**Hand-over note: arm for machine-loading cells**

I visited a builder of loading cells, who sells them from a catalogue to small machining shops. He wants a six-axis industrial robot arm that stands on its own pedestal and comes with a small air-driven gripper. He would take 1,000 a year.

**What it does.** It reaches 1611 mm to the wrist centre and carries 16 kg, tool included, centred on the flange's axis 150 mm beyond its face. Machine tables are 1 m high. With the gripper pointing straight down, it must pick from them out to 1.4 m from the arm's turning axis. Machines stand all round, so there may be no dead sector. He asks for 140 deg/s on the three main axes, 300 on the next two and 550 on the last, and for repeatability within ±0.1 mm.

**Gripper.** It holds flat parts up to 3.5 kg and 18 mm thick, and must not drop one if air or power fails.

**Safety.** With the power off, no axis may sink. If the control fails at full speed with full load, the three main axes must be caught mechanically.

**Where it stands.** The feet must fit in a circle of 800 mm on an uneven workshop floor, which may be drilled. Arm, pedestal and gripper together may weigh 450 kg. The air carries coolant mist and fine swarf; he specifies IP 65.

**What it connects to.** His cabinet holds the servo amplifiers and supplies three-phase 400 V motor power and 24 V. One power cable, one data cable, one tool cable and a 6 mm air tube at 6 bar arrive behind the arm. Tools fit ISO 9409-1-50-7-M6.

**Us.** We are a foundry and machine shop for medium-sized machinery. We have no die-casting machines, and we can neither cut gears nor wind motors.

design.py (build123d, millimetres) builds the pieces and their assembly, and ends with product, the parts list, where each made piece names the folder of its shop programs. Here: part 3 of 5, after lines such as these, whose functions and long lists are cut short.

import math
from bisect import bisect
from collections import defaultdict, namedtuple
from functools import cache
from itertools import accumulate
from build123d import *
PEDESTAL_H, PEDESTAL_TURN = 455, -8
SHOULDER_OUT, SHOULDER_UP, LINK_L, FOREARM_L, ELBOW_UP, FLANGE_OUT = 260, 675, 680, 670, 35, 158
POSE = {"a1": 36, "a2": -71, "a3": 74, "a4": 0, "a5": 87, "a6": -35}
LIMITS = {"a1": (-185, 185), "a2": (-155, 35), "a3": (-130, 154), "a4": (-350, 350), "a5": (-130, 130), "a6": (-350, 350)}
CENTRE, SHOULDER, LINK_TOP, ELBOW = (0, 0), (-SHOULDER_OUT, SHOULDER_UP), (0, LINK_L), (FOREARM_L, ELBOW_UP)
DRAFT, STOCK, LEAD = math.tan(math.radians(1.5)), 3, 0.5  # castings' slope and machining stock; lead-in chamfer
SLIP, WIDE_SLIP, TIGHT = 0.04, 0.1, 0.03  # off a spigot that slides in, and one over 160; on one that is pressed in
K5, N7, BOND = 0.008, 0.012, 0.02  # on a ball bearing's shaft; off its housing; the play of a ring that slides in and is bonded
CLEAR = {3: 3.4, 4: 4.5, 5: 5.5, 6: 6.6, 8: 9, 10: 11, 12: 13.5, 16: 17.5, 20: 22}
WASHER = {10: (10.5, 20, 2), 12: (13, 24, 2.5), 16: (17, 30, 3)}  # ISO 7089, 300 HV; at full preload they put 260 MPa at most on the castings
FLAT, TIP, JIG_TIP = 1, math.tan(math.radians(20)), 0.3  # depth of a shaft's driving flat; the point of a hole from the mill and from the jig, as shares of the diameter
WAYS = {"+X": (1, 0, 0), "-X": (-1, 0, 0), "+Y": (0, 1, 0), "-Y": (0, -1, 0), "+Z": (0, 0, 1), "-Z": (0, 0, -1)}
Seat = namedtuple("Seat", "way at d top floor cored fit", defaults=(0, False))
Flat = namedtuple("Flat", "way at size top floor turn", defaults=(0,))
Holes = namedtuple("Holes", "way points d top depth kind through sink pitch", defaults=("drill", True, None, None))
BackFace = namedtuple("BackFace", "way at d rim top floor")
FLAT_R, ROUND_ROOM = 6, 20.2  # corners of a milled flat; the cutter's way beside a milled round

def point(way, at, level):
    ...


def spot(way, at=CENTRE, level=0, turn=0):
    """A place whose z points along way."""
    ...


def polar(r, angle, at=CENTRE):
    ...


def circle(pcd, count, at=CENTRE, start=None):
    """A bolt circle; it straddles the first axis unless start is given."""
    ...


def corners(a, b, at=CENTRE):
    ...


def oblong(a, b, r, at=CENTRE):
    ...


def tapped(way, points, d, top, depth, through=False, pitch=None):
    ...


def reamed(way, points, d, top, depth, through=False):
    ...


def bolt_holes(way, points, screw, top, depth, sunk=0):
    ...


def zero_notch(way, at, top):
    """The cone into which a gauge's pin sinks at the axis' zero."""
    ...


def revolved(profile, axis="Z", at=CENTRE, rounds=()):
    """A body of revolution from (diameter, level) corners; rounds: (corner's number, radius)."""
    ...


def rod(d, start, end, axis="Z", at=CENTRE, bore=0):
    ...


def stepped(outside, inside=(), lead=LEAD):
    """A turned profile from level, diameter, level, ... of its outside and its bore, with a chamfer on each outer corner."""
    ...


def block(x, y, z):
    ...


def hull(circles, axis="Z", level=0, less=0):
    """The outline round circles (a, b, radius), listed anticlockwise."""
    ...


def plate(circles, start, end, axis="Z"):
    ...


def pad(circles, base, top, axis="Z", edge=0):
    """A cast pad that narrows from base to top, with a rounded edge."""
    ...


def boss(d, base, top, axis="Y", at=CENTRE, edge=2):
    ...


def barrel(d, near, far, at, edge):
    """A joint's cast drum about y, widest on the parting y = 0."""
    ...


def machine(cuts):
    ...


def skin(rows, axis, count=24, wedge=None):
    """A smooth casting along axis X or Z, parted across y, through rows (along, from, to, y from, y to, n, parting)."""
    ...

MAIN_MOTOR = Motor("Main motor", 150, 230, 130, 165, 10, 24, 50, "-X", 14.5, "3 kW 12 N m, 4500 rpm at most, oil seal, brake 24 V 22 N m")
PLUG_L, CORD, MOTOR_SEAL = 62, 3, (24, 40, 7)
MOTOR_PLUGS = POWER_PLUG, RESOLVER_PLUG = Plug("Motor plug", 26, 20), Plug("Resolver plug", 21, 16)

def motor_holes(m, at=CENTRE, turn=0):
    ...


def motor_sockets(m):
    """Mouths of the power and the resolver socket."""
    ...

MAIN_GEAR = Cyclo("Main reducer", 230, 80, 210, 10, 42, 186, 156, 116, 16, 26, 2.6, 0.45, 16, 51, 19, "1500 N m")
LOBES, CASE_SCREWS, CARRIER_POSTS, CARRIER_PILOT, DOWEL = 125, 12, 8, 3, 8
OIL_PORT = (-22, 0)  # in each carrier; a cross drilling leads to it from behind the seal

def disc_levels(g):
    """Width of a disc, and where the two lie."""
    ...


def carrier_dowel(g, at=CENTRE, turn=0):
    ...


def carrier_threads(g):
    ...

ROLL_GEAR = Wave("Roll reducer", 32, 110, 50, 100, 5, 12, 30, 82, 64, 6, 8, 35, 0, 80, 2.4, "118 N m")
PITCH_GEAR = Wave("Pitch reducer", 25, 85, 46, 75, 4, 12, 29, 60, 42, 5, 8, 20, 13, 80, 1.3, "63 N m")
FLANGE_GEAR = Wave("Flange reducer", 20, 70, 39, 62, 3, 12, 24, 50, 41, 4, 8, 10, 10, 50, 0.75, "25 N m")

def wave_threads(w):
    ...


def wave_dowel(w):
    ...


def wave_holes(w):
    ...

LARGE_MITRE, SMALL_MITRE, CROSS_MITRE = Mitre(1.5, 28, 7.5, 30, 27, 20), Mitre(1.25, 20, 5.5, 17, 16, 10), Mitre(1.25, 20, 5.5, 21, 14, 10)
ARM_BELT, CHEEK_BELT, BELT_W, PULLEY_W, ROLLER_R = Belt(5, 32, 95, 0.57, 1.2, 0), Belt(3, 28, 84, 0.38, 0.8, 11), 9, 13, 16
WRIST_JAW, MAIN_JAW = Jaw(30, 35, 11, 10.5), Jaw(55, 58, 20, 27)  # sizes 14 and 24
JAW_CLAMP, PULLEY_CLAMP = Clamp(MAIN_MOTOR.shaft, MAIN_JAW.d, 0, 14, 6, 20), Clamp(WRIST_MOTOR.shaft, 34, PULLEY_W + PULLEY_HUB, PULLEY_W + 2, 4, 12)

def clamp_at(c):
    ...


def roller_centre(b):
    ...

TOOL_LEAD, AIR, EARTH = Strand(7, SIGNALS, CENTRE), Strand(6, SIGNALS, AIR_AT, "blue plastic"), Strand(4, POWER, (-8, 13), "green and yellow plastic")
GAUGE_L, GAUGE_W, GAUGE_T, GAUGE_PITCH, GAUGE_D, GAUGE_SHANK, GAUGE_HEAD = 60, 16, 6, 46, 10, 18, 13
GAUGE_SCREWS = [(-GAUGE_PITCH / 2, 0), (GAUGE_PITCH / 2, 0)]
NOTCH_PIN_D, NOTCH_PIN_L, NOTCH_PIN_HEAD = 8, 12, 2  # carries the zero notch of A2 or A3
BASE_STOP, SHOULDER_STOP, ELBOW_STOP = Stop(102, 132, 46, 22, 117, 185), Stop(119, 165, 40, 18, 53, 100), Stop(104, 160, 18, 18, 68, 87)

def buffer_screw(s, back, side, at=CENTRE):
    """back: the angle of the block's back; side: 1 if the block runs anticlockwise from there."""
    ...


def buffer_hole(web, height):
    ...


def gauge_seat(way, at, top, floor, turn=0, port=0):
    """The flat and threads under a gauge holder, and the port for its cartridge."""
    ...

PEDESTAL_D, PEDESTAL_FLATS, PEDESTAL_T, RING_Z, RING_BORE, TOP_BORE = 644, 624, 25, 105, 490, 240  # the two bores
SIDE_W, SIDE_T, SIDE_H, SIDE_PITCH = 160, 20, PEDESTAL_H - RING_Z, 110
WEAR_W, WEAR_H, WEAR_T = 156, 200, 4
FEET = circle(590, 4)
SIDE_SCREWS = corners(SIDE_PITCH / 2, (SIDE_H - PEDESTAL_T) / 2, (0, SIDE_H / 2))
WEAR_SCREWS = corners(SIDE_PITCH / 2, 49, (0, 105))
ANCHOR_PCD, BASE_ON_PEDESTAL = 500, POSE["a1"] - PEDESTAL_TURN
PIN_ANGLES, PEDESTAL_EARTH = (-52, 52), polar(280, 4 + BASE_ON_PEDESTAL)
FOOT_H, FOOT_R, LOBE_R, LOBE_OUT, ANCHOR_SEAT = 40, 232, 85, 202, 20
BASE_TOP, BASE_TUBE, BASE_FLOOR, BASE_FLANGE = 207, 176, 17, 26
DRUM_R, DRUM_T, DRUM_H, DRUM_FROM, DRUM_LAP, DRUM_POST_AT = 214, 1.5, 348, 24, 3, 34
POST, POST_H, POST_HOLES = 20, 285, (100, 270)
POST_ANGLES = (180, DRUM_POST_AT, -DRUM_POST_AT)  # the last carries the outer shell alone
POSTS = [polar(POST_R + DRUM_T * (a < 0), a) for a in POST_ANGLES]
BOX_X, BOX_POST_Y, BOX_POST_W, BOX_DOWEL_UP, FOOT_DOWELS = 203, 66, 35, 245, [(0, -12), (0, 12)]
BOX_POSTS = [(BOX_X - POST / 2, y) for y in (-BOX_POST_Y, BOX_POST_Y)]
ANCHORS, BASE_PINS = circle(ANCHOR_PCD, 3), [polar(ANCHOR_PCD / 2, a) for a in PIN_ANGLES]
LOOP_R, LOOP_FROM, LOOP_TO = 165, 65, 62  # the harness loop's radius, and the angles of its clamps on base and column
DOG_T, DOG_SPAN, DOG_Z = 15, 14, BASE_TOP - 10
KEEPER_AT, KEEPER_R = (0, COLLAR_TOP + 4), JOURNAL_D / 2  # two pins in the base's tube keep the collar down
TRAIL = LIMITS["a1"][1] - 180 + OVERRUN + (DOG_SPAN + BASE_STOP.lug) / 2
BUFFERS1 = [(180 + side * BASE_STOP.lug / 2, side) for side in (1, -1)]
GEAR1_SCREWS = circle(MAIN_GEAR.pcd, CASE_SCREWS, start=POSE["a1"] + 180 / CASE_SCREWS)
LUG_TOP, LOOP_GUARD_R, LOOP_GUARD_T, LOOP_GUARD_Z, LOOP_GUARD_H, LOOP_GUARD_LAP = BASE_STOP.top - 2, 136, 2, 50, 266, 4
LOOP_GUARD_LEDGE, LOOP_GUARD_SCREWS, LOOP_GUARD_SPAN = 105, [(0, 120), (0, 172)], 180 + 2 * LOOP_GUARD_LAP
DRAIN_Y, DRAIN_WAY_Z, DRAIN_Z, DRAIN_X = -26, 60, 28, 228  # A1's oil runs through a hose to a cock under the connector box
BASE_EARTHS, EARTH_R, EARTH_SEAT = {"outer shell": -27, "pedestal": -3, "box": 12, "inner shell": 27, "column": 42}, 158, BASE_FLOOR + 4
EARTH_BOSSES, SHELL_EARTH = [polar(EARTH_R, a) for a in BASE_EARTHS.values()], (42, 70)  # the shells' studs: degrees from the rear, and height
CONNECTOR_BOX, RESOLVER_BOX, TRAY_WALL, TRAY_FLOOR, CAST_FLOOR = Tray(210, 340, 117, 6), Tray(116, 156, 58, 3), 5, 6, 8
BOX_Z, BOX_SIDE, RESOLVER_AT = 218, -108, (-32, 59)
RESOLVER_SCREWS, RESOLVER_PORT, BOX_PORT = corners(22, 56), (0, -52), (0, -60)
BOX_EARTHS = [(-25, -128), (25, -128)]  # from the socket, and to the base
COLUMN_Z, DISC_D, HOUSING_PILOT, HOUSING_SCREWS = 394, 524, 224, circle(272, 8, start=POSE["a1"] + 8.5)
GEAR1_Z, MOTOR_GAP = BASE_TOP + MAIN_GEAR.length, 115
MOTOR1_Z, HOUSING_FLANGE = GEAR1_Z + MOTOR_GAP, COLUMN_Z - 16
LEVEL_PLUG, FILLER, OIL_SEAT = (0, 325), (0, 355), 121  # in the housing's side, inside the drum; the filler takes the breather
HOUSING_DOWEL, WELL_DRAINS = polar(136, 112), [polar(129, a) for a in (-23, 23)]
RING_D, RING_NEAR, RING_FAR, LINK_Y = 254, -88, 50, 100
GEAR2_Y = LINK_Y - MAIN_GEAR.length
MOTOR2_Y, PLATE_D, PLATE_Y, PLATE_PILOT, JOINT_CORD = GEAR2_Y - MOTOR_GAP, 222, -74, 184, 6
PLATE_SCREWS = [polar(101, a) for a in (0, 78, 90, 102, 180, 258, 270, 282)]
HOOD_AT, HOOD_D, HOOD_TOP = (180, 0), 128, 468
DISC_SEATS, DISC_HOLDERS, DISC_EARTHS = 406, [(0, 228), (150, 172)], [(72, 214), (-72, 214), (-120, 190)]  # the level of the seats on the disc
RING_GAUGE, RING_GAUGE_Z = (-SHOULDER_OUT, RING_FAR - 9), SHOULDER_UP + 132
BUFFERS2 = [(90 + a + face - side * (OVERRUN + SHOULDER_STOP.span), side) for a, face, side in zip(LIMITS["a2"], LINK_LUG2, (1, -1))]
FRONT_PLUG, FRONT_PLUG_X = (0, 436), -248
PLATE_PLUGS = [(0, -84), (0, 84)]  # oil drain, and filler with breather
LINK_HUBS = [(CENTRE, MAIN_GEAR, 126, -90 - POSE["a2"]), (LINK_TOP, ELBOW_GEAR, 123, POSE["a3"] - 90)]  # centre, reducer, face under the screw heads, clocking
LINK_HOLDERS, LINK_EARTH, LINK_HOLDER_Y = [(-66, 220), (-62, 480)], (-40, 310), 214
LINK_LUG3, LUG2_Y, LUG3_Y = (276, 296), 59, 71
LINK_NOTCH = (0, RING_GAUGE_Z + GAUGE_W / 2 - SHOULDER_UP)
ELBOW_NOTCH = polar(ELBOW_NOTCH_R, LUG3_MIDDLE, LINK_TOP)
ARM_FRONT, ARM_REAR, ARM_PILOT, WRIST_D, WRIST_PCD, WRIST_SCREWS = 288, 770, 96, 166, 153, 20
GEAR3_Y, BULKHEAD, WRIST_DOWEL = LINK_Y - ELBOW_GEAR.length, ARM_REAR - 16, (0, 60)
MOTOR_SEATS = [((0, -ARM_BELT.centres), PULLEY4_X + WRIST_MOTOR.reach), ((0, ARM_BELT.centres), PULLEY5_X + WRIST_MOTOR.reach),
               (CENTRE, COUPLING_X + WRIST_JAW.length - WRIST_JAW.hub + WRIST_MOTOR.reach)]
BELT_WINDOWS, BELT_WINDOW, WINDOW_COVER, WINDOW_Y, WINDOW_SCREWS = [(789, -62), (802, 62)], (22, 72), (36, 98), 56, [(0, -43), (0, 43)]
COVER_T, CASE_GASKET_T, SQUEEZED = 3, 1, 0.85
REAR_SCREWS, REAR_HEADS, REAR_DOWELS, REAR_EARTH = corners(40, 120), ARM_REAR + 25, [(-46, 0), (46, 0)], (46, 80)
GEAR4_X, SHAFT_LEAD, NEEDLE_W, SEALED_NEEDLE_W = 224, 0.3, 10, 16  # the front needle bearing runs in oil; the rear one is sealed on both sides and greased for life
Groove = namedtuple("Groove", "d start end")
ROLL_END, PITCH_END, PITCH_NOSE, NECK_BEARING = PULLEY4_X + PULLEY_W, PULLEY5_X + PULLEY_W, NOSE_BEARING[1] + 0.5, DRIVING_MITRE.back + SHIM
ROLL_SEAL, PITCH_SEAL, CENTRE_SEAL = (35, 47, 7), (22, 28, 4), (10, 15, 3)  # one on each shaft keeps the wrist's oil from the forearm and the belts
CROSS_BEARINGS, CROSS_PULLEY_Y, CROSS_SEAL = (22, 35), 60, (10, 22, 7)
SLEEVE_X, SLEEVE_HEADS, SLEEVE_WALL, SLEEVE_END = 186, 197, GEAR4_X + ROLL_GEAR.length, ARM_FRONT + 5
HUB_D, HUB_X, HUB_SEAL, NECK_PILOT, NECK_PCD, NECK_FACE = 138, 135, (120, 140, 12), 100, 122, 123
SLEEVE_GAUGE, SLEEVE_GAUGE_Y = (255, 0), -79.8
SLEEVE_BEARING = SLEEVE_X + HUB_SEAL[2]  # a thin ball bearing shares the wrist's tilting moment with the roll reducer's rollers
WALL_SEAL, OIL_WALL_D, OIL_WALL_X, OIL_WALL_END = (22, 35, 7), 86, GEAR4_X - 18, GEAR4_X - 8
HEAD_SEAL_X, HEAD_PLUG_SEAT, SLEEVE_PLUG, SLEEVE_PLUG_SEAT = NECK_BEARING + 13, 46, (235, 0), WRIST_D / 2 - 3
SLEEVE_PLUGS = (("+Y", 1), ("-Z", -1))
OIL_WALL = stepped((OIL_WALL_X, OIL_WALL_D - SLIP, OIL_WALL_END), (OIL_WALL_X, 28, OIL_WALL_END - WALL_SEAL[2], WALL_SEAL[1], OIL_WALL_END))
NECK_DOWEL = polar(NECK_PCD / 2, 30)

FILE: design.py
WRIST_SLEEVE = stepped((SLEEVE_X, 160, SLEEVE_HEADS, WRIST_D, ARM_FRONT, ARM_PILOT - SLIP, SLEEVE_END),
                       (SLEEVE_X, HUB_SEAL[1], SLEEVE_BEARING, 136 - TIGHT, SLEEVE_BEARING + 8, 130, SLEEVE_WALL - 2, ROLL_GEAR.hub, SLEEVE_WALL, 42,
                        SLEEVE_END - ROLL_SEAL[2], ROLL_SEAL[1], SLEEVE_END))
WRIST_SLEEVE_CUTS = [bolt_holes("-X", circle(WRIST_PCD, WRIST_SCREWS), 6, SLEEVE_X, 54, SLEEVE_HEADS - SLEEVE_X),
                     bolt_holes("+X", circle(WRIST_PCD, WRIST_SCREWS), 6, ARM_FRONT, 50), reamed("+X", [WRIST_DOWEL], 6, ARM_FRONT, 9),
                     bolt_holes("+X", wave_threads(ROLL_GEAR).points, 6, SLEEVE_END, SLEEVE_END - SLEEVE_WALL, 7),
                     reamed("+X", wave_dowel(ROLL_GEAR), 6.05, SLEEVE_END, SLEEVE_END - SLEEVE_WALL, True),
                     *gauge_seat("-Y", SLEEVE_GAUGE, -WRIST_D / 2, SLEEVE_GAUGE_Y, 90, 17),
                     *[cut for way, side in SLEEVE_PLUGS for cut in (
                         Seat(way, SLEEVE_PLUG, 18, side * WRIST_D / 2, side * SLEEVE_PLUG_SEAT), tapped(way, [SLEEVE_PLUG], 10, side * SLEEVE_PLUG_SEAT, 16, True, 1))]]
ROLL_HUB = stepped((HUB_X - 3, NECK_PILOT - SLIP, HUB_X, HUB_D, SLEEVE_X - 2, HUB_SEAL[0] - BOND, 264), (HUB_X - 3, 84, OIL_WALL_X, OIL_WALL_D, GEAR4_X, ROLL_GEAR.od, 264))
ROLL_HUB_CUTS = [tapped("-X", circle(NECK_PCD, 12), 5, HUB_X, 11), reamed("-X", [NECK_DOWEL], 6, HUB_X, 9), tapped("+X", wave_holes(ROLL_GEAR), 5, GEAR4_X, 12),
                 *[Holes(way, [((OIL_WALL_END + GEAR4_X) / 2, 0)], 5, side * HUB_SEAL[0] / 2, 18) for way, side in (("+Y", 1), ("-Y", -1))],
                 zero_notch("-Y", SLEEVE_GAUGE, -HUB_SEAL[0] / 2)]
HEAD_D, HEAD_HALF, GEAR5_Y, TRUNNION_Y, TRUNNION_PCD, CAP_D = 98, 38, -32, 30, 50, 47
# A5's buffers: a wedge above and one below the neck, which the swing's flank meets just past each limit
WEDGE_AT, WEDGE_L, WEDGE_W, WEDGE_SEAT, WEDGE_LOW, WEDGE_SLOPE, WEDGE_WEB = (84, 0), 26, 30, 26, 10.5, 16, 3
NECK_ROWS = [(20, -27, 27, -31, 31, 3, 0), (70, -27, 27, -33, 33, 3, 0), (90, -33, 33, -37, 37, 2.6, 0), (108, -46, 46, -48, 48, 2.1, 0), (124, -54, 54, -54, 54, 2, 0)]
NECK_RIBS = [(56, -9, 9, -28, 28, 4, 0), (125, -11, 11, -61, 61, 4, 0)]
NECK_CUTS = [
    Seat("+X", CENTRE, HUB_D + 6, HUB_X + 4, HUB_X, 28), Seat("+X", CENTRE, NECK_PILOT, HUB_X, HUB_X - 4, 28, True), bolt_holes("+X", circle(NECK_PCD, 12), 5, HUB_X, 16),
    BackFace("+X", CENTRE, 111, HUB_D, NECK_FACE, NECK_FACE - 8), reamed("+X", [NECK_DOWEL], 6.02, HUB_X, 8),
    Seat("-Y", CENTRE, HEAD_D + 2, -HEAD_HALF - STOCK, -HEAD_HALF), Seat("-Y", CENTRE, PITCH_GEAR.od, -HEAD_HALF, GEAR5_Y, 0, True), Seat("-Y", CENTRE, 48, GEAR5_Y, -8),
    tapped("-Y", wave_holes(PITCH_GEAR), 4, GEAR5_Y, 7.1),
    Seat("+Y", CENTRE, HEAD_D + 2, HEAD_HALF + STOCK, HEAD_HALF), Seat("+Y", CENTRE, 63, HEAD_HALF, TRUNNION_Y), Seat("+Y", CENTRE, 32, TRUNNION_Y, 10, 0, True),
    tapped("+Y", circle(TRUNNION_PCD, 4), 4, TRUNNION_Y, 8),
    Seat("-X", CENTRE, CAP_D, -HEAD_D / 2, NECK_BEARING, 28, True), Seat("-X", CENTRE, 42 - N7, NECK_BEARING, NECK_BEARING + 12, 28, True),
    Seat("-X", CENTRE, WALL_SEAL[1], NECK_BEARING + 12, HEAD_SEAL_X + WALL_SEAL[2], 28, True),
    *[cut for way, side in (("+Z", 1), ("-Z", -1)) for cut in (
        Flat(way, WEDGE_AT, (WEDGE_L + 4, 64), side * 44, side * WEDGE_SEAT), tapped(way, [WEDGE_AT], 6, side * WEDGE_SEAT, 12, True),
        Seat(way, CENTRE, 18, side * HEAD_D / 2, side * HEAD_PLUG_SEAT), tapped(way, [CENTRE], 10, side * HEAD_PLUG_SEAT, 10, pitch=1), Holes(way, [CENTRE], 8, side * HEAD_PLUG_SEAT, 24),
        Flat(way, (NECK_FACE - 2, 0), (24, 72), side * HUB_D / 2, side * 63.5))]]
CHEEK_Y, CHEEK_SEAL, TRUNNION_SEAL = 41, (PITCH_GEAR.od, 100, 9), (40, 52, 7)
FAR_BEARING = CHEEK_Y + TRUNNION_SEAL[2]
TRUNNION_END = FAR_BEARING + 7
TRUNNION = stepped((20, 32 - SLIP, TRUNNION_Y, 62, TRUNNION_Y + 5, TRUNNION_SEAL[0], FAR_BEARING, 35 + K5, TRUNNION_END), (20, 19, CROSS_BEARINGS[0], 22 + BOND, TRUNNION_END))
CLIP_GROOVE = Groove(23, CHEEK_Y, CHEEK_Y + 1.1)  # DIN 472 22 x 1; it takes the mitre gear's thrust
TRUNNION_CUTS = [bolt_holes("+Y", circle(TRUNNION_PCD, 4), 4, TRUNNION_Y + 5, 5)]


def make_wrist_sleeve():
    with BuildPart() as sleeve:
        add(revolved(WRIST_SLEEVE, "X"))
        machine(WRIST_SLEEVE_CUTS)
    return sleeve.part


def make_roll_hub():
    with BuildPart() as hub:
        add(revolved(ROLL_HUB, "X"))
        machine(ROLL_HUB_CUTS)
    return hub.part


def make_oil_wall():
    with BuildPart() as wall:
        add(revolved(OIL_WALL, "X"))
    return wall.part


@cache
def neck_casting():
    with BuildPart() as casting:
        add(skin(NECK_ROWS, "X", 14))
        add(revolved([(0, NECK_FACE - 7), (HUB_D, NECK_FACE - 1.5), (HUB_D, HUB_X + 4), (0, HUB_X + 4)], "X"))
        add(barrel(HEAD_D, -HEAD_HALF - STOCK, HEAD_HALF + STOCK, CENTRE, 2))
        add(skin(NECK_RIBS, "X", 4))
    return casting.part


def neck_core():
    return revolved([(0, -85), (30, -85), (30, 86), (42, 100), (80, 124), (80, HUB_X + 40), (0, HUB_X + 40)], "X")


def make_neck():
    with BuildPart() as neck:
        add(neck_casting())
        add(neck_core(), mode=Mode.SUBTRACT)
        machine(NECK_CUTS)
    return neck.part


def make_wrist_buffer():
    high = WEDGE_LOW + WEDGE_L * math.tan(math.radians(WEDGE_SLOPE))
    with BuildPart() as buffer:
        add(pad(oblong(WEDGE_L, WEDGE_W, 3), 0, high))
        split(bisect_by=Plane((-WEDGE_L / 2, 0, WEDGE_LOW), z_dir=(WEDGE_LOW - high, 0, WEDGE_L)), keep=Keep.BOTTOM)
        add(buffer_hole(WEDGE_WEB, high), mode=Mode.SUBTRACT)
    return buffer.part


def make_trunnion():
    with BuildPart() as trunnion:
        add(revolved(TRUNNION, "Y"))
        add(rod(*CLIP_GROOVE, "Y"), mode=Mode.SUBTRACT)
        machine(TRUNNION_CUTS)
    return trunnion.part


def make_sealing_cap():
    return revolved(stepped((0, CAP_D + 3 * TIGHT, 7), (0, CAP_D - 5, 5, 0, 7)))


# ---------------------------------------------------------------- swing; the origin at the wrist centre, the flange toward -z
CHEEK_R, CHEEK_OUT, SWING_END, NOSE_END, CROSS_AT = 65, -88, -125, -147, (0, -CHEEK_BELT.centres)
GEAR6_Z = -103
FLANGE_BACK, GEAR5_OUT = GEAR6_Z - FLANGE_GEAR.length, GEAR5_Y - PITCH_GEAR.length
CHEEK = [(0, 0, CHEEK_R), (-53, 20, 13), (-53, -20, 13), (-32, -116, 13), (32, -116, 13)]
BRIDGE = [(*CROSS_AT, 32), (-33, -101, 13), (-37, -121, 8), (37, -121, 8), (33, -101, 13)]
CHEEK_SLOPE = ((-90, -62), (-52, -129))  # (y, z) at both ends of the face that falls toward the nose
COVER_PCD, COVER_PILOT, COVER_OUT, NOSE_PCD = 80, 66, -96, 79
CASE_SCREWS_AT, CASE_DOWELS = [(-21, -72), (21, -72), (-24, -95), (24, -95)], [(0, -62)]
PITCH_GAUGE, PITCH_GAUGE_X, FLANGE_GAUGE, FLANGE_GAUGE_Y, SWING_PLUG = (-60, 0), -63, (0, -100), -61, (-14, -72)
NOSE_SCREWS, NOSE_SEAL = circle(NOSE_PCD, 16, start=90)[1:], (60, FLANGE_GEAR.od, 7)
# A6 is set by the marks on flange and nose ring, then exactly by its gauge: the long pin finds the notch of a ring on the reducer's input, once in 7.2 degrees
INDEX_D, INDEX_T, INDEX_NOTCH = 36, 2, 3
INDEX_RING_CUTS = [reamed("+Z", [CENTRE], SMALL_MITRE.hub + SLIP, INDEX_T, INDEX_T, True)]
SWING_HOUSING_CUTS = [
    Flat("+Y", (0, -90), (104, 90), CHEEK_Y + STOCK, CHEEK_Y), Seat("+Y", CROSS_AT, 19, CHEEK_Y, 12), Seat("+Y", CROSS_AT, 22 + BOND, CHEEK_Y, CROSS_BEARINGS[0], 19, True),
    Seat("+Y", CENTRE, CHEEK_SEAL[1], -CHEEK_Y, -CHEEK_Y - CHEEK_SEAL[2] - 1, PITCH_GEAR.od, True),
    tapped("+Y", CASE_SCREWS_AT, 5, CHEEK_Y, 9.5), reamed("+Y", CASE_DOWELS, 6, CHEEK_Y, 9),
    Seat("-Y", CENTRE, 95, CHEEK_OUT - 2, CHEEK_OUT), Seat("-Y", CENTRE, COVER_PILOT, CHEEK_OUT, GEAR5_OUT + 2, 0, True),
    tapped("-Y", circle(COVER_PCD, 12, start=105 - POSE["a5"]), 4, CHEEK_OUT, 11, True),
    *gauge_seat("-Y", FLANGE_GAUGE, -79, FLANGE_GAUGE_Y), Seat("-Y", SWING_PLUG, 18, -90, -76), tapped("-Y", [SWING_PLUG], 10, -76, 10, pitch=1),
    Holes("-Y", [SWING_PLUG], 7, -76, 68), Holes("-Y", [FLANGE_GAUGE], 7, FLANGE_GAUGE_Y, 44, sink=(GAUGE_D + 0.5, 14)),
    Flat("-Z", (0, -6), (104, 112), SWING_END - 4, SWING_END), Seat("-Z", CENTRE, FLANGE_GEAR.od, SWING_END, GEAR6_Z, 0, True), Seat("-Z", CENTRE, 38, GEAR6_Z, -68),
    tapped("-Z", wave_holes(FLANGE_GEAR), 3, GEAR6_Z, 7), tapped("-Z", NOSE_SCREWS, 3, SWING_END, 7),
    *gauge_seat("-X", PITCH_GAUGE, PITCH_GAUGE_X - 4, PITCH_GAUGE_X, 90, 20)]
CHEEK_COVER = stepped((COVER_OUT, 92, CHEEK_OUT, COVER_PILOT - SLIP, GEAR5_OUT + 2), (COVER_OUT, 54, COVER_OUT + 9, 0, GEAR5_OUT, PITCH_GEAR.hub, GEAR5_OUT + 2))
CHEEK_COVER_CUTS = [bolt_holes("-Y", circle(COVER_PCD, 12), 4, COVER_OUT, 8, 4), bolt_holes("-Y", wave_threads(PITCH_GEAR).points, 5, COVER_OUT + 9, 9),
                    reamed("-Y", wave_dowel(PITCH_GEAR), 6.05, COVER_OUT + 9, 9, True)]
CHEEK_CAP = stepped((COVER_OUT - 4, 58, COVER_OUT, 54.1, COVER_OUT + 3.5), lead=0.8)
NOSE_RING = stepped((NOSE_END, 82, SWING_END - 10, 86, SWING_END), (NOSE_END, FLANGE_GEAR.od, SWING_END))
NOSE_RING_CUTS = [bolt_holes("-Z", NOSE_SCREWS, 3, NOSE_END, SWING_END - NOSE_END, 12)]
NOSE_MARK, FLANGE_MARK = zero_notch("+Y", (0, NOSE_END + 4), 41), zero_notch("+Y", (0, NOSE_END - 5), 31.5)
# ISO 9409-1-50-7-M6: rim 63 h8, bore 31.5 H7, dowel 6 H7
TOOL_FLANGE = stepped((-FLANGE_OUT, 63, NOSE_END - 1, NOSE_SEAL[0], FLANGE_BACK + 2), (-FLANGE_OUT, 31.5, 6 - FLANGE_OUT, 0, FLANGE_BACK, FLANGE_GEAR.hub, FLANGE_BACK + 2), 0.3)
TOOL_DOWEL, *TOOL_THREADS = circle(50, 8, start=0)
TOOL_FLANGE_CUTS = [tapped("-Z", TOOL_THREADS, 6, -FLANGE_OUT, 10), reamed("-Z", [TOOL_DOWEL], 6, -FLANGE_OUT, 8),
                    Holes("-Z", wave_threads(FLANGE_GEAR).points, CLEAR[4], -FLANGE_OUT, 16, sink=(7.5, 6)), reamed("-Z", wave_dowel(FLANGE_GEAR), 6.05, 6 - FLANGE_OUT, 10, True)]
CASE_FLOOR, CASE_OUT = 49, 82  # the belt case is the far cheek
ROLLER_AT, ROLLER_Y, THROW = (-roller_centre(CHEEK_BELT)[1], -CHEEK_BELT.centres / 2), CROSS_PULLEY_Y + (PULLEY_W - BELT_W) / 2, 3
ROLLER_PIVOT = (ROLLER_AT[0], ROLLER_AT[1] + THROW)
ECCENTRIC = stepped((CASE_FLOOR, 19, ROLLER_Y, 15 + K5, ROLLER_Y + BELT_W), lead=0.3)  # turned about its screw, it tensions the cheek belt
ECCENTRIC_CUTS = [bolt_holes("+Y", [(0, THROW)], 5, ROLLER_Y + BELT_W, ROLLER_Y + BELT_W - CASE_FLOOR)]
CASE_OUTLINE = [(0, 0, CHEEK_R), (-30, -110, 14), (30, -110, 14)]
CASE_ROOM = [(0, 0, 52), (-24, -102, 9), (24, -102, 9)]
CASE_LID_SCREWS = [(0, 58), (-50, 29), (50, 29), (-50, -44), (50, -44), (-32, -115), (32, -115)]
BELT_CASE_CUTS = [
    Flat("-Y", (0, -30), (140, 200), CHEEK_Y - STOCK, CHEEK_Y), Seat("-Y", CENTRE, 43, CHEEK_Y, TRUNNION_END + 4),
    Seat("-Y", CENTRE, TRUNNION_SEAL[1], CHEEK_Y, FAR_BEARING, 43, True), Seat("-Y", CENTRE, 47 - N7, FAR_BEARING, TRUNNION_END, 43, True),
    Holes("-Y", [CROSS_AT], 19, CHEEK_Y, 10), reamed("-Y", CASE_DOWELS, 6.05, CHEEK_Y, 10, True),
    Flat("+Y", (0, -30), (140, 200), CASE_OUT + STOCK, CASE_OUT), bolt_holes("+Y", CASE_SCREWS_AT, 5, CASE_FLOOR + 2, 10, 2), tapped("+Y", CASE_LID_SCREWS, 4, CASE_OUT, 10.5),
    Seat("+Y", CROSS_AT, CROSS_SEAL[1], CASE_FLOOR + 2, CASE_FLOOR + 2 - CROSS_SEAL[2], 19, True),
    Seat("+Y", ROLLER_PIVOT, 26, CASE_FLOOR + 2, CASE_FLOOR), tapped("-Y", [ROLLER_PIVOT], 5, CHEEK_Y, 10, True)]


@cache
def swing_housing_casting():
    (y0, z0), (y1, z1) = CHEEK_SLOPE
    with BuildPart() as casting:
        add(pad(CHEEK, -CHEEK_Y, y0, "Y"))
        with BuildSketch(Plane.YZ):
            Polygon((2 * y0 - y1, 2 * z0 - z1), (2 * y0 - y1, 2 * z1 - z0), (2 * y1 - y0, 2 * z1 - z0), align=None)
        extrude(amount=80, both=True, mode=Mode.SUBTRACT)
        outer = [f for f in casting.faces() if f.normal_at().Y < -0.5]
        fillet([e for f in outer for e in f.edges() if abs(e.center().Z - z0) > 0.01], 7)
        add(pad(BRIDGE, -CHEEK_Y, CHEEK_Y + STOCK, "Y"))
    return casting.part


def swing_housing_cores():
    """The room for the pitch reducer; and the nose's bore with the room for its gears."""
    room, floor = PITCH_GEAR.od + 4, GEAR5_OUT + 1
    cheek = revolved([(0, -120), (57, -120), (60, floor), (room, floor), (room + 2, -CHEEK_Y), (60, -CHEEK_Y), (58, -10), (0, -10)], "Y", rounds=[(3, 2)])
    nose = revolved(stepped((SWING_END - 10, FLANGE_GEAR.od - 2 * STOCK, GEAR6_Z - STOCK, 32, -80), lead=1.5))
    return cheek, nose.fuse(plate(oblong(38, 24, 10, (0, -76)), -58, 12, "Y"))


def make_swing_housing():
    with BuildPart() as swing:
        add(swing_housing_casting())
        add(swing_housing_cores(), mode=Mode.SUBTRACT)
        machine(SWING_HOUSING_CUTS)
    return swing.part


@cache
def belt_case_casting():
    with BuildPart() as casting:
        add(pad(CASE_OUTLINE, CHEEK_Y - STOCK, CASE_OUT + STOCK, "Y"))
        add(pad(CASE_ROOM, CASE_OUT + STOCK, CASE_FLOOR + 2, "Y", 3), mode=Mode.SUBTRACT)
        add(boss(56, CASE_FLOOR, TRUNNION_END + 3))
    return casting.part


def make_belt_case():
    with BuildPart() as case:
        add(belt_case_casting())
        machine(BELT_CASE_CUTS)
    return case.part


def make_belt_cover():
    with BuildPart() as cover:
        with BuildSketch():
            add(Face(hull(CASE_OUTLINE, less=1.2)))
            with Locations(*CASE_LID_SCREWS):
                Circle(CLEAR[4] / 2, mode=Mode.SUBTRACT)
        extrude(amount=COVER_T)
    return cover.part


def make_belt_gasket():
    with BuildPart() as gasket:
        with BuildSketch():
            add(Face(hull(CASE_OUTLINE, less=1.2)))
            add(Face(hull(CASE_ROOM)), mode=Mode.SUBTRACT)
            with Locations(*CASE_LID_SCREWS):
                Circle(CLEAR[4] / 2, mode=Mode.SUBTRACT)
        extrude(amount=CASE_GASKET_T)
    return gasket.part


def window_outline():
    with BuildSketch() as outline:
        RectangleRounded(*WINDOW_COVER, 6)
        with Locations(*WINDOW_SCREWS):
            Circle(CLEAR[4] / 2, mode=Mode.SUBTRACT)
    return outline.sketch


def make_window_cover():
    with BuildPart() as cover:
        extrude(window_outline(), COVER_T)
    return cover.part


def make_window_gasket():
    with BuildPart() as gasket:
        with BuildSketch():
            add(window_outline())
            RectangleRounded(*BELT_WINDOW, FLAT_R, mode=Mode.SUBTRACT)
        extrude(amount=CASE_GASKET_T)
    return gasket.part


def index_ring_outline():
    with BuildSketch() as outline:
        Circle(INDEX_D / 2)
        with Locations((INDEX_D / 2, 0)):
            RegularPolygon(INDEX_NOTCH, 4, mode=Mode.SUBTRACT)
    return outline.sketch


def make_index_ring():
    with BuildPart() as ring:
        extrude(index_ring_outline(), INDEX_T)
        machine(INDEX_RING_CUTS)
    return ring.part


def make_eccentric():
    with BuildPart() as eccentric:
        add(revolved(ECCENTRIC, "Y"))
        machine(ECCENTRIC_CUTS)
    return eccentric.part

def make_cheek_cover():
    with BuildPart() as cover:
        add(revolved(CHEEK_COVER, "Y"))
        machine(CHEEK_COVER_CUTS)
    return cover.part


def make_cheek_cap():
    with BuildPart() as cap:
        add(revolved(CHEEK_CAP, "Y"))
    return cap.part


def make_nose_ring():
    with BuildPart() as ring:
        add(revolved(NOSE_RING))
        machine([*NOSE_RING_CUTS, NOSE_MARK])
    return ring.part


def make_tool_flange():
    with BuildPart() as flange:
        add(revolved(TOOL_FLANGE))
        machine([*TOOL_FLANGE_CUTS, FLANGE_MARK])
    return flange.part


# ---------------------------------------------------------------- gripper; the origin on the flange's face, the fingers toward -z
ADAPTER_T, DECK_T, GRIPPER_POST_L, FINGER_TIP, JAW_STROKE = 16, 12, 152, -307, 10
DECK_Z = -ADAPTER_T - DECK_T
SOLE_Z = DECK_Z - GRIPPER_POST_L - DECK_T
TOOL_SCREWS, GRIPPER_POSTS, GRIPPER_SCREWS = TOOL_THREADS[::2], corners(44, 36), corners(31, 16)
VALVE_AT, IO_BOX_AT, DECK_HOLDER, SOLE_END = (50, 0), (-68, 0), (72, 0), -64
# The valve lies flat beside the adapter with its ports to both sides: it and its tubes pass under the belt case and clear the roll hub
VALVE_W, VALVE_L, VALVE_H, VALVE_PORT_UP, VALVE_PITCH, IO_BOX_PITCH = 30, 38, 20, 13, 24, 64
VALVE_SCREWS, IO_BOX_SCREWS, GRIPPER_PORTS = circle(VALVE_PITCH, 2, VALVE_AT), circle(IO_BOX_PITCH, 2, IO_BOX_AT), [(-8, -112), (8, -124)]
FINGER_W, FINGER_T, FINGER_TOP, FINGER_GAP, FINGER_SCREWS = 20, 12, -190, 2, [(0, -199), (0, -211)]
PAD_L, PAD_T = 60, 1.5
PART_SENSOR_AT, VALVE_PORTS = (56, 0), corners(7, VALVE_L / 2 + 6)  # the ports: A, supply, exhaust, B
PART_SENSOR_SCREWS = circle(28, 2, PART_SENSOR_AT)
GUARD_W, GUARD_H, GUARD_T, GUARD_SCREWS, GUARD_HOLES = 70, 68, 6, [(-20, 6), (20, 6)], [(-16, 36), (16, 44), (0, 24)]
GRIPPER_ADAPTER = stepped((-ADAPTER_T, 63, 0, 31.5 - SLIP, 5))
GRIPPER_ADAPTER_CUTS = [bolt_holes("+Z", TOOL_SCREWS, 6, 0, ADAPTER_T), reamed("+Z", [TOOL_DOWEL], 6.05, 0, ADAPTER_T, True)]
TOP_DECK, SOLE_PLATE, SOLE_WINDOW = oblong(172, 90, 20), oblong(132, 90, 3, (SOLE_END + 66, 0)), oblong(30, 74, 6)
TOP_DECK_CUTS = [bolt_holes("-Z", TOOL_SCREWS, 6, 0, DECK_T, 6.5), tapped("-Z", GRIPPER_SCREWS, 5, 0, DECK_T, True), bolt_holes("-Z", GRIPPER_POSTS, 6, 0, DECK_T),
                 tapped("-Z", VALVE_SCREWS + IO_BOX_SCREWS, 4, 0, DECK_T, True), tapped("-Z", [DECK_HOLDER], 8, 0, DECK_T, True)]
SOLE_PLATE_CUTS = [bolt_holes("+Z", GRIPPER_POSTS, 6, DECK_T, DECK_T), tapped("+Z", PART_SENSOR_SCREWS, 4, DECK_T, DECK_T, True), Holes("+Z", [PART_SENSOR_AT], 10, DECK_T, DECK_T),
                   tapped("-X", GUARD_SCREWS, 5, SOLE_END, 12)]
GRIPPER_POST_D, GRIPPER_POST_CUTS = 12, [tapped("-Z", [CENTRE], 6, 0, 12), tapped("+Z", [CENTRE], 6, GRIPPER_POST_L, 12)]
FINGER_CUTS = [tapped("+Y", FINGER_SCREWS, 5, FINGER_GAP + FINGER_T, FINGER_T, True)]


def make_gripper_adapter():
    with BuildPart() as adapter:
        add(revolved(GRIPPER_ADAPTER))
        machine(GRIPPER_ADAPTER_CUTS)
    return adapter.part


def make_top_deck():
    with BuildPart() as deck:
        add(plate(TOP_DECK, 0, DECK_T))
        machine(TOP_DECK_CUTS)
    return deck.part


def make_sole_plate():
    with BuildPart() as sole:
        add(plate(SOLE_PLATE, 0, DECK_T))
        add(plate(SOLE_WINDOW, 0, DECK_T), mode=Mode.SUBTRACT)
        machine(SOLE_PLATE_CUTS)
    return sole.part


def make_guard_plate():
    with BuildPart() as guard:
        with BuildSketch():
            with Locations((0, GUARD_H / 2 - 3)):
                RectangleRounded(GUARD_W, GUARD_H, 3)
            with Locations(*GUARD_SCREWS, *GUARD_HOLES):
                Circle(CLEAR[5] / 2, mode=Mode.SUBTRACT)
        extrude(amount=GUARD_T)
    return guard.part


def make_gripper_post():
    with BuildPart() as post:
        add(rod(GRIPPER_POST_D, 0, GRIPPER_POST_L))
        machine(GRIPPER_POST_CUTS)
    return post.part


def make_finger():
    with BuildPart() as finger:
        with Locations((0, FINGER_GAP, FINGER_TIP)):
            Box(FINGER_W, FINGER_T, FINGER_TOP - FINGER_TIP, align=(Align.CENTER, Align.MIN, Align.MIN))
        machine(FINGER_CUTS)
    return finger.part


def make_finger_pad():
    with BuildPart() as lining:
        with BuildSketch():
            RectangleRounded(FINGER_W, PAD_L, 2)
        extrude(amount=PAD_T)
    return lining.part


def jaw_slide(y0, y1, play=0):
    return [block((-14 - play, 14 + play), (y0, y1), (-172 - play, -162 + play)), block((-9 - play, 9 + play), (y0, y1), (-179, -171))]


def make_gripper_body():
    with BuildPart() as gripper:
        add([plate(oblong(74, 48, 5), DECK_Z - 8, DECK_Z), plate(oblong(44, 60, 10), -100, DECK_Z - 4), plate(oblong(46, 80, 4), -178, -96)])
        add(jaw_slide(3, 24 + JAW_STROKE, 0.03) + jaw_slide(-24 - JAW_STROKE, -3, 0.03), mode=Mode.SUBTRACT)
        add([rod(10, -52, -39, "Y", p, AIR.d) for p in GRIPPER_PORTS])
        machine([bolt_holes("+Z", GRIPPER_SCREWS, 5, DECK_Z, 8)])
    return gripper.part


def make_gripper_jaw():
    with BuildPart() as jaw:
        add([*jaw_slide(3, 24), block((-9, 9), (FINGER_GAP + FINGER_T, 24), (-218, -178))])
        machine([bolt_holes("+Y", FINGER_SCREWS, 5, 24, 10)])
    return jaw.part


def make_valve():
    with BuildPart() as valve:
        add(plate(oblong(VALVE_W, VALVE_L, 3), 0, VALVE_H))
        add([rod(10, math.copysign(VALVE_L / 2 - 2, y), y, "Y", (x, VALVE_PORT_UP)) for x, y in VALVE_PORTS])
        add([rod(AIR.d, y - math.copysign(9, y), y, "Y", (x, VALVE_PORT_UP)) for x, y in VALVE_PORTS], mode=Mode.SUBTRACT)
        machine([bolt_holes("+Z", circle(VALVE_PITCH, 2), 4, VALVE_H, VALVE_H, 8)])
    return valve.part


def make_check_valve():
    return revolved(stepped((-8, AIR.d + TIGHT, 0, 11, 8), (-8, 4, 1, AIR.d, 8), 0.3))


def make_part_sensor():
    with BuildPart() as sensor:
        add([plate(oblong(20, 40, 3), 0, 32), rod(8, -2, 0)])
        machine([bolt_holes("+Z", circle(28, 2), 4, 32, 32, 10)])
    return sensor.part


def make_io_box():
    with BuildPart() as box:
        add(plate(oblong(34, 80, 8), 0, 28))
        machine([bolt_holes("+Z", circle(IO_BOX_PITCH, 2), 4, 28, 28, 6)])
    return box.part


# ---------------------------------------------------------------- where each link stands
FLOOR = Rot(0, 0, PEDESTAL_TURN)
COLUMN = Pos(0, 0, PEDESTAL_H)
BASE = COLUMN * Rot(0, 0, POSE["a1"])
LINK = COLUMN * Pos(point("Y", SHOULDER, 0)) * Rot(0, -90 - POSE["a2"], 0)
ARM = LINK * Pos(0, 0, LINK_L) * Rot(0, 90 - POSE["a3"], 0) * Pos(-FOREARM_L, 0, -ELBOW_UP)
SWING = ARM * Rot(0, 90 - POSE["a5"], 0)
FLANGE = SWING * Rot(0, 0, -POSE["a6"])
TOOL = FLANGE * Pos(0, 0, -FLANGE_OUT)
VALVE = TOOL * Pos(*VALVE_AT, -ADAPTER_T)
VALVE_MOUTHS = [VALVE * spot("+Y" if y > 0 else "-Y", (x, VALVE_PORT_UP), y) for x, y in VALVE_PORTS]
BOX = BASE * spot("+X", (0, BOX_Z), BOX_X)
RESOLVER = BOX * spot("-X", RESOLVER_AT, BOX_SIDE, -90)
ENTRIES = {"base": BOX * Pos(*BOX_PORT, CAST_FLOOR), "column": COLUMN * spot("-Z", HOOD_AT, COLUMN_Z)}
CLAMPS = {"base": BASE * spot("+Z", polar(LOOP_R, LOOP_FROM), BASE_FLOOR, LOOP_FROM + 90), "column": COLUMN * spot("-Z", polar(LOOP_R, LOOP_TO), COLUMN_Z, 90 - LOOP_TO)}
# One wire to a lug, and one lug to a screw; each toothed lug lies on bare metal
EARTHS = {**{f"box to {name}": ("base", BOX * Pos(*p, TRAY_FLOOR)) for name, p in zip(("socket", "base"), BOX_EARTHS)},
          **{f"base to {name}": ("base", BASE * spot("+Z", polar(EARTH_R, a), EARTH_SEAT, a + 180 * (name == "outer shell"))) for name, a in BASE_EARTHS.items()},
          **{name: ("base", BASE * Rot(0, 0, side * SHELL_EARTH[0]) * spot("-X", (0, SHELL_EARTH[1]), r - 0.05, 180))
             for name, side, r in (("Inner drum shell", 1, DRUM_R), ("Outer drum shell", -1, DRUM_R + DRUM_T))},
          **{f"column to {name}": ("column", COLUMN * spot("+Z", p, DISC_SEATS, -90)) for name, p in zip(("base", "link arm", "forearm"), DISC_EARTHS)},
          "pedestal": ("base", FLOOR * spot("+Z", PEDESTAL_EARTH, PEDESTAL_H, 90 + BASE_ON_PEDESTAL)),
          "link arm": ("link arm", LINK * spot("+Y", LINK_EARTH, LINK_HOLDER_Y)), "forearm": ("forearm", ARM * spot("+X", REAR_EARTH, MOTOR_SEATS[1][1]))}

# ---------------------------------------------------------------- copies, in their order of assembly
PLACES, BODIES, JOINS, ORDER = defaultdict(list), defaultdict(list), [], []
JOINTS, COUPLES, PLUGS = [], [], {}


def place_of(frame, *local):
    return [round(v, 4) for v in (frame * Pos(*(local or (0, 0, 0)))).position]


def heading(frame, way="+Z"):
    return [round(v, 6) for v in ((frame * Pos(WAYS.get(way, way))).position - frame.position).normalized()]


def copy(piece, body, place):
    PLACES[piece].append(place)
    BODIES[body].append(f"{piece}-{len(PLACES[piece])}")
    return BODIES[body][-1]


def put(steps, names, frame, way="+Z", travel=60):
    steps.append({"put": list(names), "from": heading(frame, way), "travel": travel})


def fit(steps, piece, body, place, way="+Z", travel=60, pressed=None, bonded=None):
    """One copy in one step; pressed: the copy that it is pressed on or into; bonded: the one to which retaining compound holds it, against a shoulder."""
    name = copy(piece, body, place)
    put(steps, [name], place, way, travel)
    JOINS.extend([name, other, join] for other, join in ((pressed, "press"), (bonded, "glue")) if other)
    return name


def bring(steps, name, group, frame, way="+Z", travel=100):
    steps.append({"group": name, "steps": group})
    put(steps, ["@" + name], frame, way, travel)


def screws(steps, body, frame, way, points, level, d, length, kind="Screw"):
    put(steps, [copy(f"{kind} M{d}x{length}", body, frame * spot(way, p, level)) for p in points], frame, way, length + 2)


def washered_screws(steps, body, frame, way, points, level, d, length):
    """Each screw brings its captive washer."""
    for p in points:
        group, place = [], frame * spot(way, p, level)
        screw = fit(group, f"Screw M{d}x{length}", body, place * Pos(0, 0, WASHER[d][2]))
        fit(group, f"Washer M{d}", body, place, "-Z", length)
        bring(steps, screw + " with its washer", group, place, travel=length + 2)


def set_on_flat(steps, piece, body, place, shaft, level, way="+Z", travel=60):
    """A pulley or hub, then its set screw, which bears on the shaft's flat."""
    fit(steps, piece, body, place, way, travel)
    fit(steps, "Set screw M4x6", body, place * spot("+X", (0, level), shaft / 2 - FLAT + 6), travel=18)


def clamp_on(steps, piece, body, place, c, shaft, way="+Z"):
    """A slit hub, then the screw that draws it tight on its shaft."""
    JOINS.append([fit(steps, piece, body, place, way, 35), shaft, "clamp"])
    screws(steps, body, place, "+Y", [clamp_at(c)], c.screw, c.screw, c.length)


def buffers(steps, piece, body, frame, s, backs, way="+Z", at=CENTRE):
    for back, side in backs:
        middle = back + side * s.span / 2
        fit(steps, piece, body, frame * spot(way, at, s.floor, middle if way == "+Z" else -middle))
        fit(steps, "Long shoulder screw", body, frame * spot(way, buffer_screw(s, back, side, at), s.floor))


def earth(steps, name, travel=30):
    body, place = EARTHS[name]
    fit(steps, "Earth lug", body, place, travel=travel)
    fit(steps, "Earth screw M5x8", body, place * Pos(0, 0, 1), travel=travel)


def hinge(name, on, moves, frame, way="+Z"):
    JOINTS.append({"name": name, "type": "hinge", "on": on, "moves": moves, "at": place_of(frame), "axis": heading(frame, way)})
    if name in LIMITS:
        JOINTS[-1]["range"] = [limit - POSE[name] for limit in LIMITS[name]]


def couple(follows, drive, between, **how):
    COUPLES.append({"follows": follows, "drive": drive, "between": between, **how})


def bearing(steps, number, place, shaft, housing, way="+Z", travel=40, joins=("press", "press")):
    """shaft, housing: the body of each ring, and the copy that it is joined to."""
    rings = [copy(f"Bearing {number} {ring} ring", body, place) for ring, (body, seat) in (("inner", shaft), ("outer", housing))]
    JOINS.extend([ring, seat, join] for ring, (body, seat), join in zip(rings, (shaft, housing), joins) if seat)
    put(steps, rings, place, way, travel)


def belt(steps, piece, body, place):
    steps.append({"put": [copy(piece, body, place)], "in_place": "wound"})  # it is endless, and is looped over its pulleys while slack


def motor(m, axis, body, rotor_body, place, turn):
    """A motor with its plugs, as the first steps of a group; gives these and its rotor."""
    case, steps = place * Rot(0, 0, turn), []
    parts = [copy(f"{m.name} {part}", body, case) for part in ("case", "stator", "brake", "resolver")]
    parts += [copy(f"{m.name} bearing", body, case * Pos(0, 0, z)) for z in (4, 0.8 * m.length)]
    if m is MAIN_MOTOR:
        parts.append(copy("Main motor seal", body, case * Pos(0, 0, -3.5)))
    parts.append(copy(f"{m.name} rotor", rotor_body, place))
    put(steps, parts, place)
    PLUGS[axis] = [case * mouth for mouth in motor_sockets(m)]
    for mouth, plug in zip(PLUGS[axis], MOTOR_PLUGS):
        fit(steps, plug.name, body, mouth, travel=14)
    return steps, parts[-1]


def main_motor(steps, m, axis, body, place, turn):
    group, rotor = motor(m, axis, body, f"{axis} rotor", place, turn)
    clamp_on(group, "Main coupling hub", f"{axis} rotor", place * spot("-Z", CENTRE, MAIN_JAW.hub + 4 - m.reach), JAW_CLAMP, rotor)
    fit(group, f"{m.name} O-ring", body, place * Pos(0, 0, 0.4 * CORD), "-Z", 80)
    bring(steps, f"{axis} motor", group, place, travel=320)


def reducer(steps, g, axis, case_body, carrier_body, place, sense):
    """A cycloidal unit; sense: 1 if the joint turns the carrier about the unit's own z."""
    width, low, high = disc_levels(g)
    rotor = f"{axis} rotor"
    case, carrier, shaft = (copy(f"{g.name} {part}", body, place) for part, body in (("case", case_body), ("carrier", carrier_body), ("eccentric shaft", rotor)))
    parts = [case, carrier, shaft, copy(f"{g.name} seal", case_body, place * Pos(0, 0, g.length - 12))]
    parts += [copy(f"{g.name} bearing", case_body, place * Pos(0, 0, z)) for z in (6, high + width + 1)]
    hinge(rotor, case_body, rotor, place)
    couple(rotor, axis, [shaft, carrier], ratio=-sense * LOBES, unit=True)
    for k, z in enumerate((low, high)):
        body, centre = f"{axis} disc {k + 1}", place * Rot(0, 0, 180 * k) * Pos(g.throw, 0, z)
        parts.append(copy(f"{g.name} disc", body, centre))
        hinge(body, rotor, body, centre)
        couple(body, axis, [parts[-1], carrier if axis == "a2" else case], ratio=sense * (LOBES + 1), unit=True)
    put(steps, parts, place)


def input_coupling(steps, g, axis, unit):
    """The half of the coupling that waits on the reducer's shaft for its motor."""
    shaft, place = f"{g.name} eccentric shaft", unit * spot("-Z", CENTRE, MAIN_JAW.hub - g.reach)
    clamp_on(steps, "Main coupling hub", f"{axis} rotor", place, JAW_CLAMP, f"{shaft}-{len(PLACES[shaft])}")
    fit(steps, "Main coupling spider", f"{axis} rotor", place, travel=25)


def gauge(steps, body, place, upright=True, pin="Gauge pin"):
    """A zeroing gauge on its holder."""
    group = []
    holder = fit(group, "Gauge plate" if upright else "Gauge block", body, place)
    seat = place * (Pos(0, 0, GAUGE_T) if upright else spot("-Y", (0, GAUGE_W / 2), -GAUGE_W / 2))
    fit(group, "Gauge cartridge", body, seat, travel=25, bonded=holder)
    fit(group, "Gauge spring", body, seat * Pos(0, 0, -14), travel=35)
    fit(group, pin, body, seat)
    fit(group, "Screw plug", body, seat * Pos(0, 0, GAUGE_HEAD), travel=12)
    bring(steps, "gauge " + holder, group, place, travel=50)
    screws(steps, body, place, "+Z", GAUGE_SCREWS, *((GAUGE_T, 4, 12) if upright else (GAUGE_W - 2, 4, 20)))


def build_pedestal(steps):
    ring = fit(steps, "Pedestal ring", "base", FLOOR * Pos(0, 0, RING_Z))
    shell = fit(steps, "Pedestal shell", "base", FLOOR * Pos(0, 0, RING_Z + PEDESTAL_T))
    top = fit(steps, "Pedestal top", "base", FLOOR * Pos(0, 0, PEDESTAL_H - PEDESTAL_T))
    JOINS.extend([[shell, ring, "weld"], [shell, top, "weld"]])  # MAG fillets
    for k, p in enumerate(FEET):
        group = []
        put(group, [copy(piece, "base", FLOOR * Pos(*p)) for piece in ("Levelling foot", "Levelling stud")], FLOOR)
        fit(group, "Nut M20", "base", FLOOR * spot("-Z", p, RING_Z), "-Z", 140)
        bring(steps, f"foot {k + 1}", group, FLOOR, "-Z", 125)
    for turn in (0, 90, 180, 270):
        side = FLOOR * Rot(0, 0, turn) * spot("-Y", (0, RING_Z), -PEDESTAL_FLATS / 2)
        fit(steps, "Side plate", "base", side)
        screws(steps, "base", side, "+Z", SIDE_SCREWS, SIDE_T - 11, 10, 25)
        if not turn:
            fit(steps, "Wear plate", "base", side * Pos(0, 0, SIDE_T))
            screws(steps, "base", side, "+Z", WEAR_SCREWS, SIDE_T + WEAR_T, 8, 16, "Button screw")
    for p in BASE_PINS:
        fit(steps, "Dowel 12x40", "base", BASE * Pos(*p, -22), pressed=top)


def build_base(steps):
    group, unit = [], BASE * spot("-Z", CENTRE, GEAR1_Z)
    hinge("a1", "base", "column", unit)
    base = fit(group, "Base", "base", BASE)
    fit(group, "Dowel 8x20", "base", BASE * Pos(*carrier_dowel(MAIN_GEAR)[0], BASE_TOP - 12), pressed=base)
    fit(group, "Cable clamp", "base", CLAMPS["base"], travel=220)
    fit(group, "Drain cock", "base", BASE * spot("+X", (DRAIN_Y, DRAIN_Z), DRAIN_X))
    for name in BASE_EARTHS:
        earth(group, f"base to {name}")
    for p, turn in zip(POSTS, POST_ANGLES):
        fit(group, "Drum post", "base", BASE * spot("+Z", p, FOOT_H, turn))
    for p in BOX_POSTS:
        dowelled, place = [], BASE * Pos(*p, FOOT_H)
        post = fit(dowelled, "Box post", "base", place)
        for dowel in (*[spot("-Z", at, 9) for at in FOOT_DOWELS], spot("+X", (0, BOX_DOWEL_UP), POST / 2 - 9)):
            fit(dowelled, "Dowel 6x16", "base", place * dowel, travel=20, pressed=post)
        bring(group, post + " with its dowels", dowelled, place)
    screws(group, "base", BASE, "-Z", POSTS + BOX_POSTS, 16, 10, 40)
    stop = []
    fit(stop, "Trailing stop", "trailing stop", BASE)
    buffers(stop, "Base buffer", "trailing stop", BASE, BASE_STOP, BUFFERS1)
    bring(group, "trailing stop", stop, BASE, travel=220)
    for way, side in (("+Y", 1), ("-Y", -1)):
        fit(group, "Dowel 6x16", "base", BASE * spot(way, KEEPER_AT, side * (KEEPER_R - 10)), travel=20, pressed="Base-1")
    for piece, turn in (("Rear loop guard", -90), ("Front loop guard", 90)):
        fit(group, piece, "base", BASE * spot("+Z", CENTRE, LOOP_GUARD_Z, turn - LOOP_GUARD_LAP), travel=280)
    for way, side in (("+Y", 1), ("-Y", -1)):
        screws(group, "base", BASE, way, LOOP_GUARD_SCREWS, side * (LOOP_GUARD_R + 2 * LOOP_GUARD_T), 5, 12, "Button screw")
    hinge("trailing stop", "base", "trailing stop", BASE * spot("-Z", CENTRE, BASE_STOP.floor))
    JOINTS[-1]["range"] = [-TRAIL, TRAIL]
    bring(group, "column", build_column(unit), BASE, travel=150)
    washered_screws(group, "base", unit, "+Z", carrier_threads(MAIN_GEAR).points, MAIN_GEAR.length + BASE_FLANGE, 16, 50)
    bring(steps, "base", group, BASE)
    for p in ANCHORS:  # they come in from the side, under the column's disc
        bolt = copy("Anchor bolt M20x45", "base", BASE * Pos(*p, ANCHOR_SEAT))
        steps.append({"put": [bolt], "path": [[0, 0, 80], [120 * v for v in heading(BASE, (*p, 0))]]})
    earth(steps, "pedestal")
    main_motor(steps, MAIN_MOTOR, "a1", "column", BASE * Pos(0, 0, MOTOR1_Z), 180 - POSE["a1"])
    screws(steps, "column", COLUMN, "+Z", motor_holes(MAIN_MOTOR), MOTOR1_Z + 14, 10, 30)


def build_column(unit):
    """It is built from the top down, so that a straight driver reaches each ring of screws before the next piece covers it."""
    steps, housing, gear = [], [], []
    column = fit(steps, "Column", "column", COLUMN)
    fit(steps, "Blanking plug", "column", COLUMN * spot("-X", FRONT_PLUG, FRONT_PLUG_X), travel=20, pressed=column)
    fit(steps, "Cable entry", "column", ENTRIES["column"], travel=25, pressed=column)
    for name in ("base", "link arm", "forearm"):
        earth(steps, f"column to {name}")
    drum = fit(housing, "Gear housing", "column", COLUMN)
    fit(housing, "Dowel 8x20", "column", COLUMN * Pos(*HOUSING_DOWEL, COLUMN_Z - 10), pressed=drum)
    bring(steps, "gear housing", housing, COLUMN, "-Z", 130)
    washered_screws(steps, "column", COLUMN, "-Z", HOUSING_SCREWS, HOUSING_FLANGE, 10, 35)
    fit(steps, "Cable clamp", "column", CLAMPS["column"], travel=130)
    for piece, at in (("Screw plug", LEVEL_PLUG), ("Breather", FILLER)):
        fit(steps, piece, "column", COLUMN * spot("+Y", at, OIL_SEAT), travel=15)
    reducer(gear, MAIN_GEAR, "a1", "column", "base", unit, -1)
    fit(gear, "Main reducer O-ring", "column", unit * Pos(0, 0, 0.4 * CORD), "-Z", 80)
    fit(gear, "Drain nipple", "base", unit * Pos(*OIL_PORT, MAIN_GEAR.length), travel=15)
    input_coupling(gear, MAIN_GEAR, "a1", unit)
    bring(steps, "a1 reducer", gear, unit)
    fit(steps, "Dog ring", "column", COLUMN * Pos(0, 0, DOG_Z), "-Z")
    screws(steps, "column", COLUMN, "-Z", GEAR1_SCREWS, DOG_Z, 10, 110)
    return steps


def build_axis_2(steps):
    unit = COLUMN * spot("+Y", SHOULDER, GEAR2_Y)
    hinge("a2", "column", "link arm", unit, "-Z")
    gear = []
    reducer(gear, MAIN_GEAR, "a2", "column", "link arm", unit, -1)
    fit(gear, "Main reducer O-ring", "column", unit * Pos(0, 0, 0.4 * CORD), "-Z", 80)
    fit(gear, "Screw plug", "link arm", unit * Pos(*OIL_PORT, MAIN_GEAR.length), travel=15)
    input_coupling(gear, MAIN_GEAR, "a2", unit)
    bring(steps, "a2 reducer", gear, unit, travel=170)
    screws(steps, "column", unit, "+Z", circle(MAIN_GEAR.pcd, CASE_SCREWS), MAIN_GEAR.grip, 10, 60)
    hub = COLUMN * Pos(point("Y", SHOULDER, 0))
    fit(steps, "Motor plate O-ring", "column", hub * spot("-Y", CENTRE, PLATE_Y + 0.4 * CORD), travel=70)
    fit(steps, "Motor plate", "column", hub, "-Y")
    screws(steps, "column", hub, "-Y", PLATE_SCREWS, RING_NEAR + 7, 6, 20)
    fit(steps, "Joint ring", "column", hub * spot("-Y", CENTRE, RING_NEAR + 4), travel=30, pressed="Motor plate-1")  # stretched over the plate and squeezed in the gap
    for piece, at in zip(("Screw plug", "Breather"), PLATE_PLUGS):
        fit(steps, piece, "column", hub * spot("-Y", at, MOTOR2_Y), travel=15)
    main_motor(steps, MAIN_MOTOR, "a2", "column", hub * spot("-Y", CENTRE, MOTOR2_Y), 180)
    screws(steps, "column", hub, "-Y", motor_holes(MAIN_MOTOR), MOTOR2_Y - 14, 10, 30)
    buffers(steps, "Buffer", "column", COLUMN, SHOULDER_STOP, BUFFERS2, "+Y", SHOULDER)
    gauge(steps, "column", COLUMN * spot("+Z", RING_GAUGE, RING_GAUGE_Z), False)
    group = []
    link = fit(group, "Link arm", "link arm", LINK)
    for at, g, seat, turn in LINK_HUBS:
        fit(group, "Dowel 8x20", "link arm", LINK * spot("-Y", carrier_dowel(g, at, turn)[0], LINK_Y + 12), pressed=link)
    for at, level in ((LINK_NOTCH, LUG2_Y), (ELBOW_NOTCH, LUG3_Y + NOTCH_PIN_HEAD)):
        fit(group, "Notch pin", "link arm", LINK * spot("-Y", at, level), pressed=link)
    earth(group, "link arm")
    bring(steps, "link arm", group, LINK, "+Y")
    washered_screws(steps, "link arm", unit, "+Z", carrier_threads(MAIN_GEAR).points, LINK_HUBS[0][2] - GEAR2_Y, 16, 50)
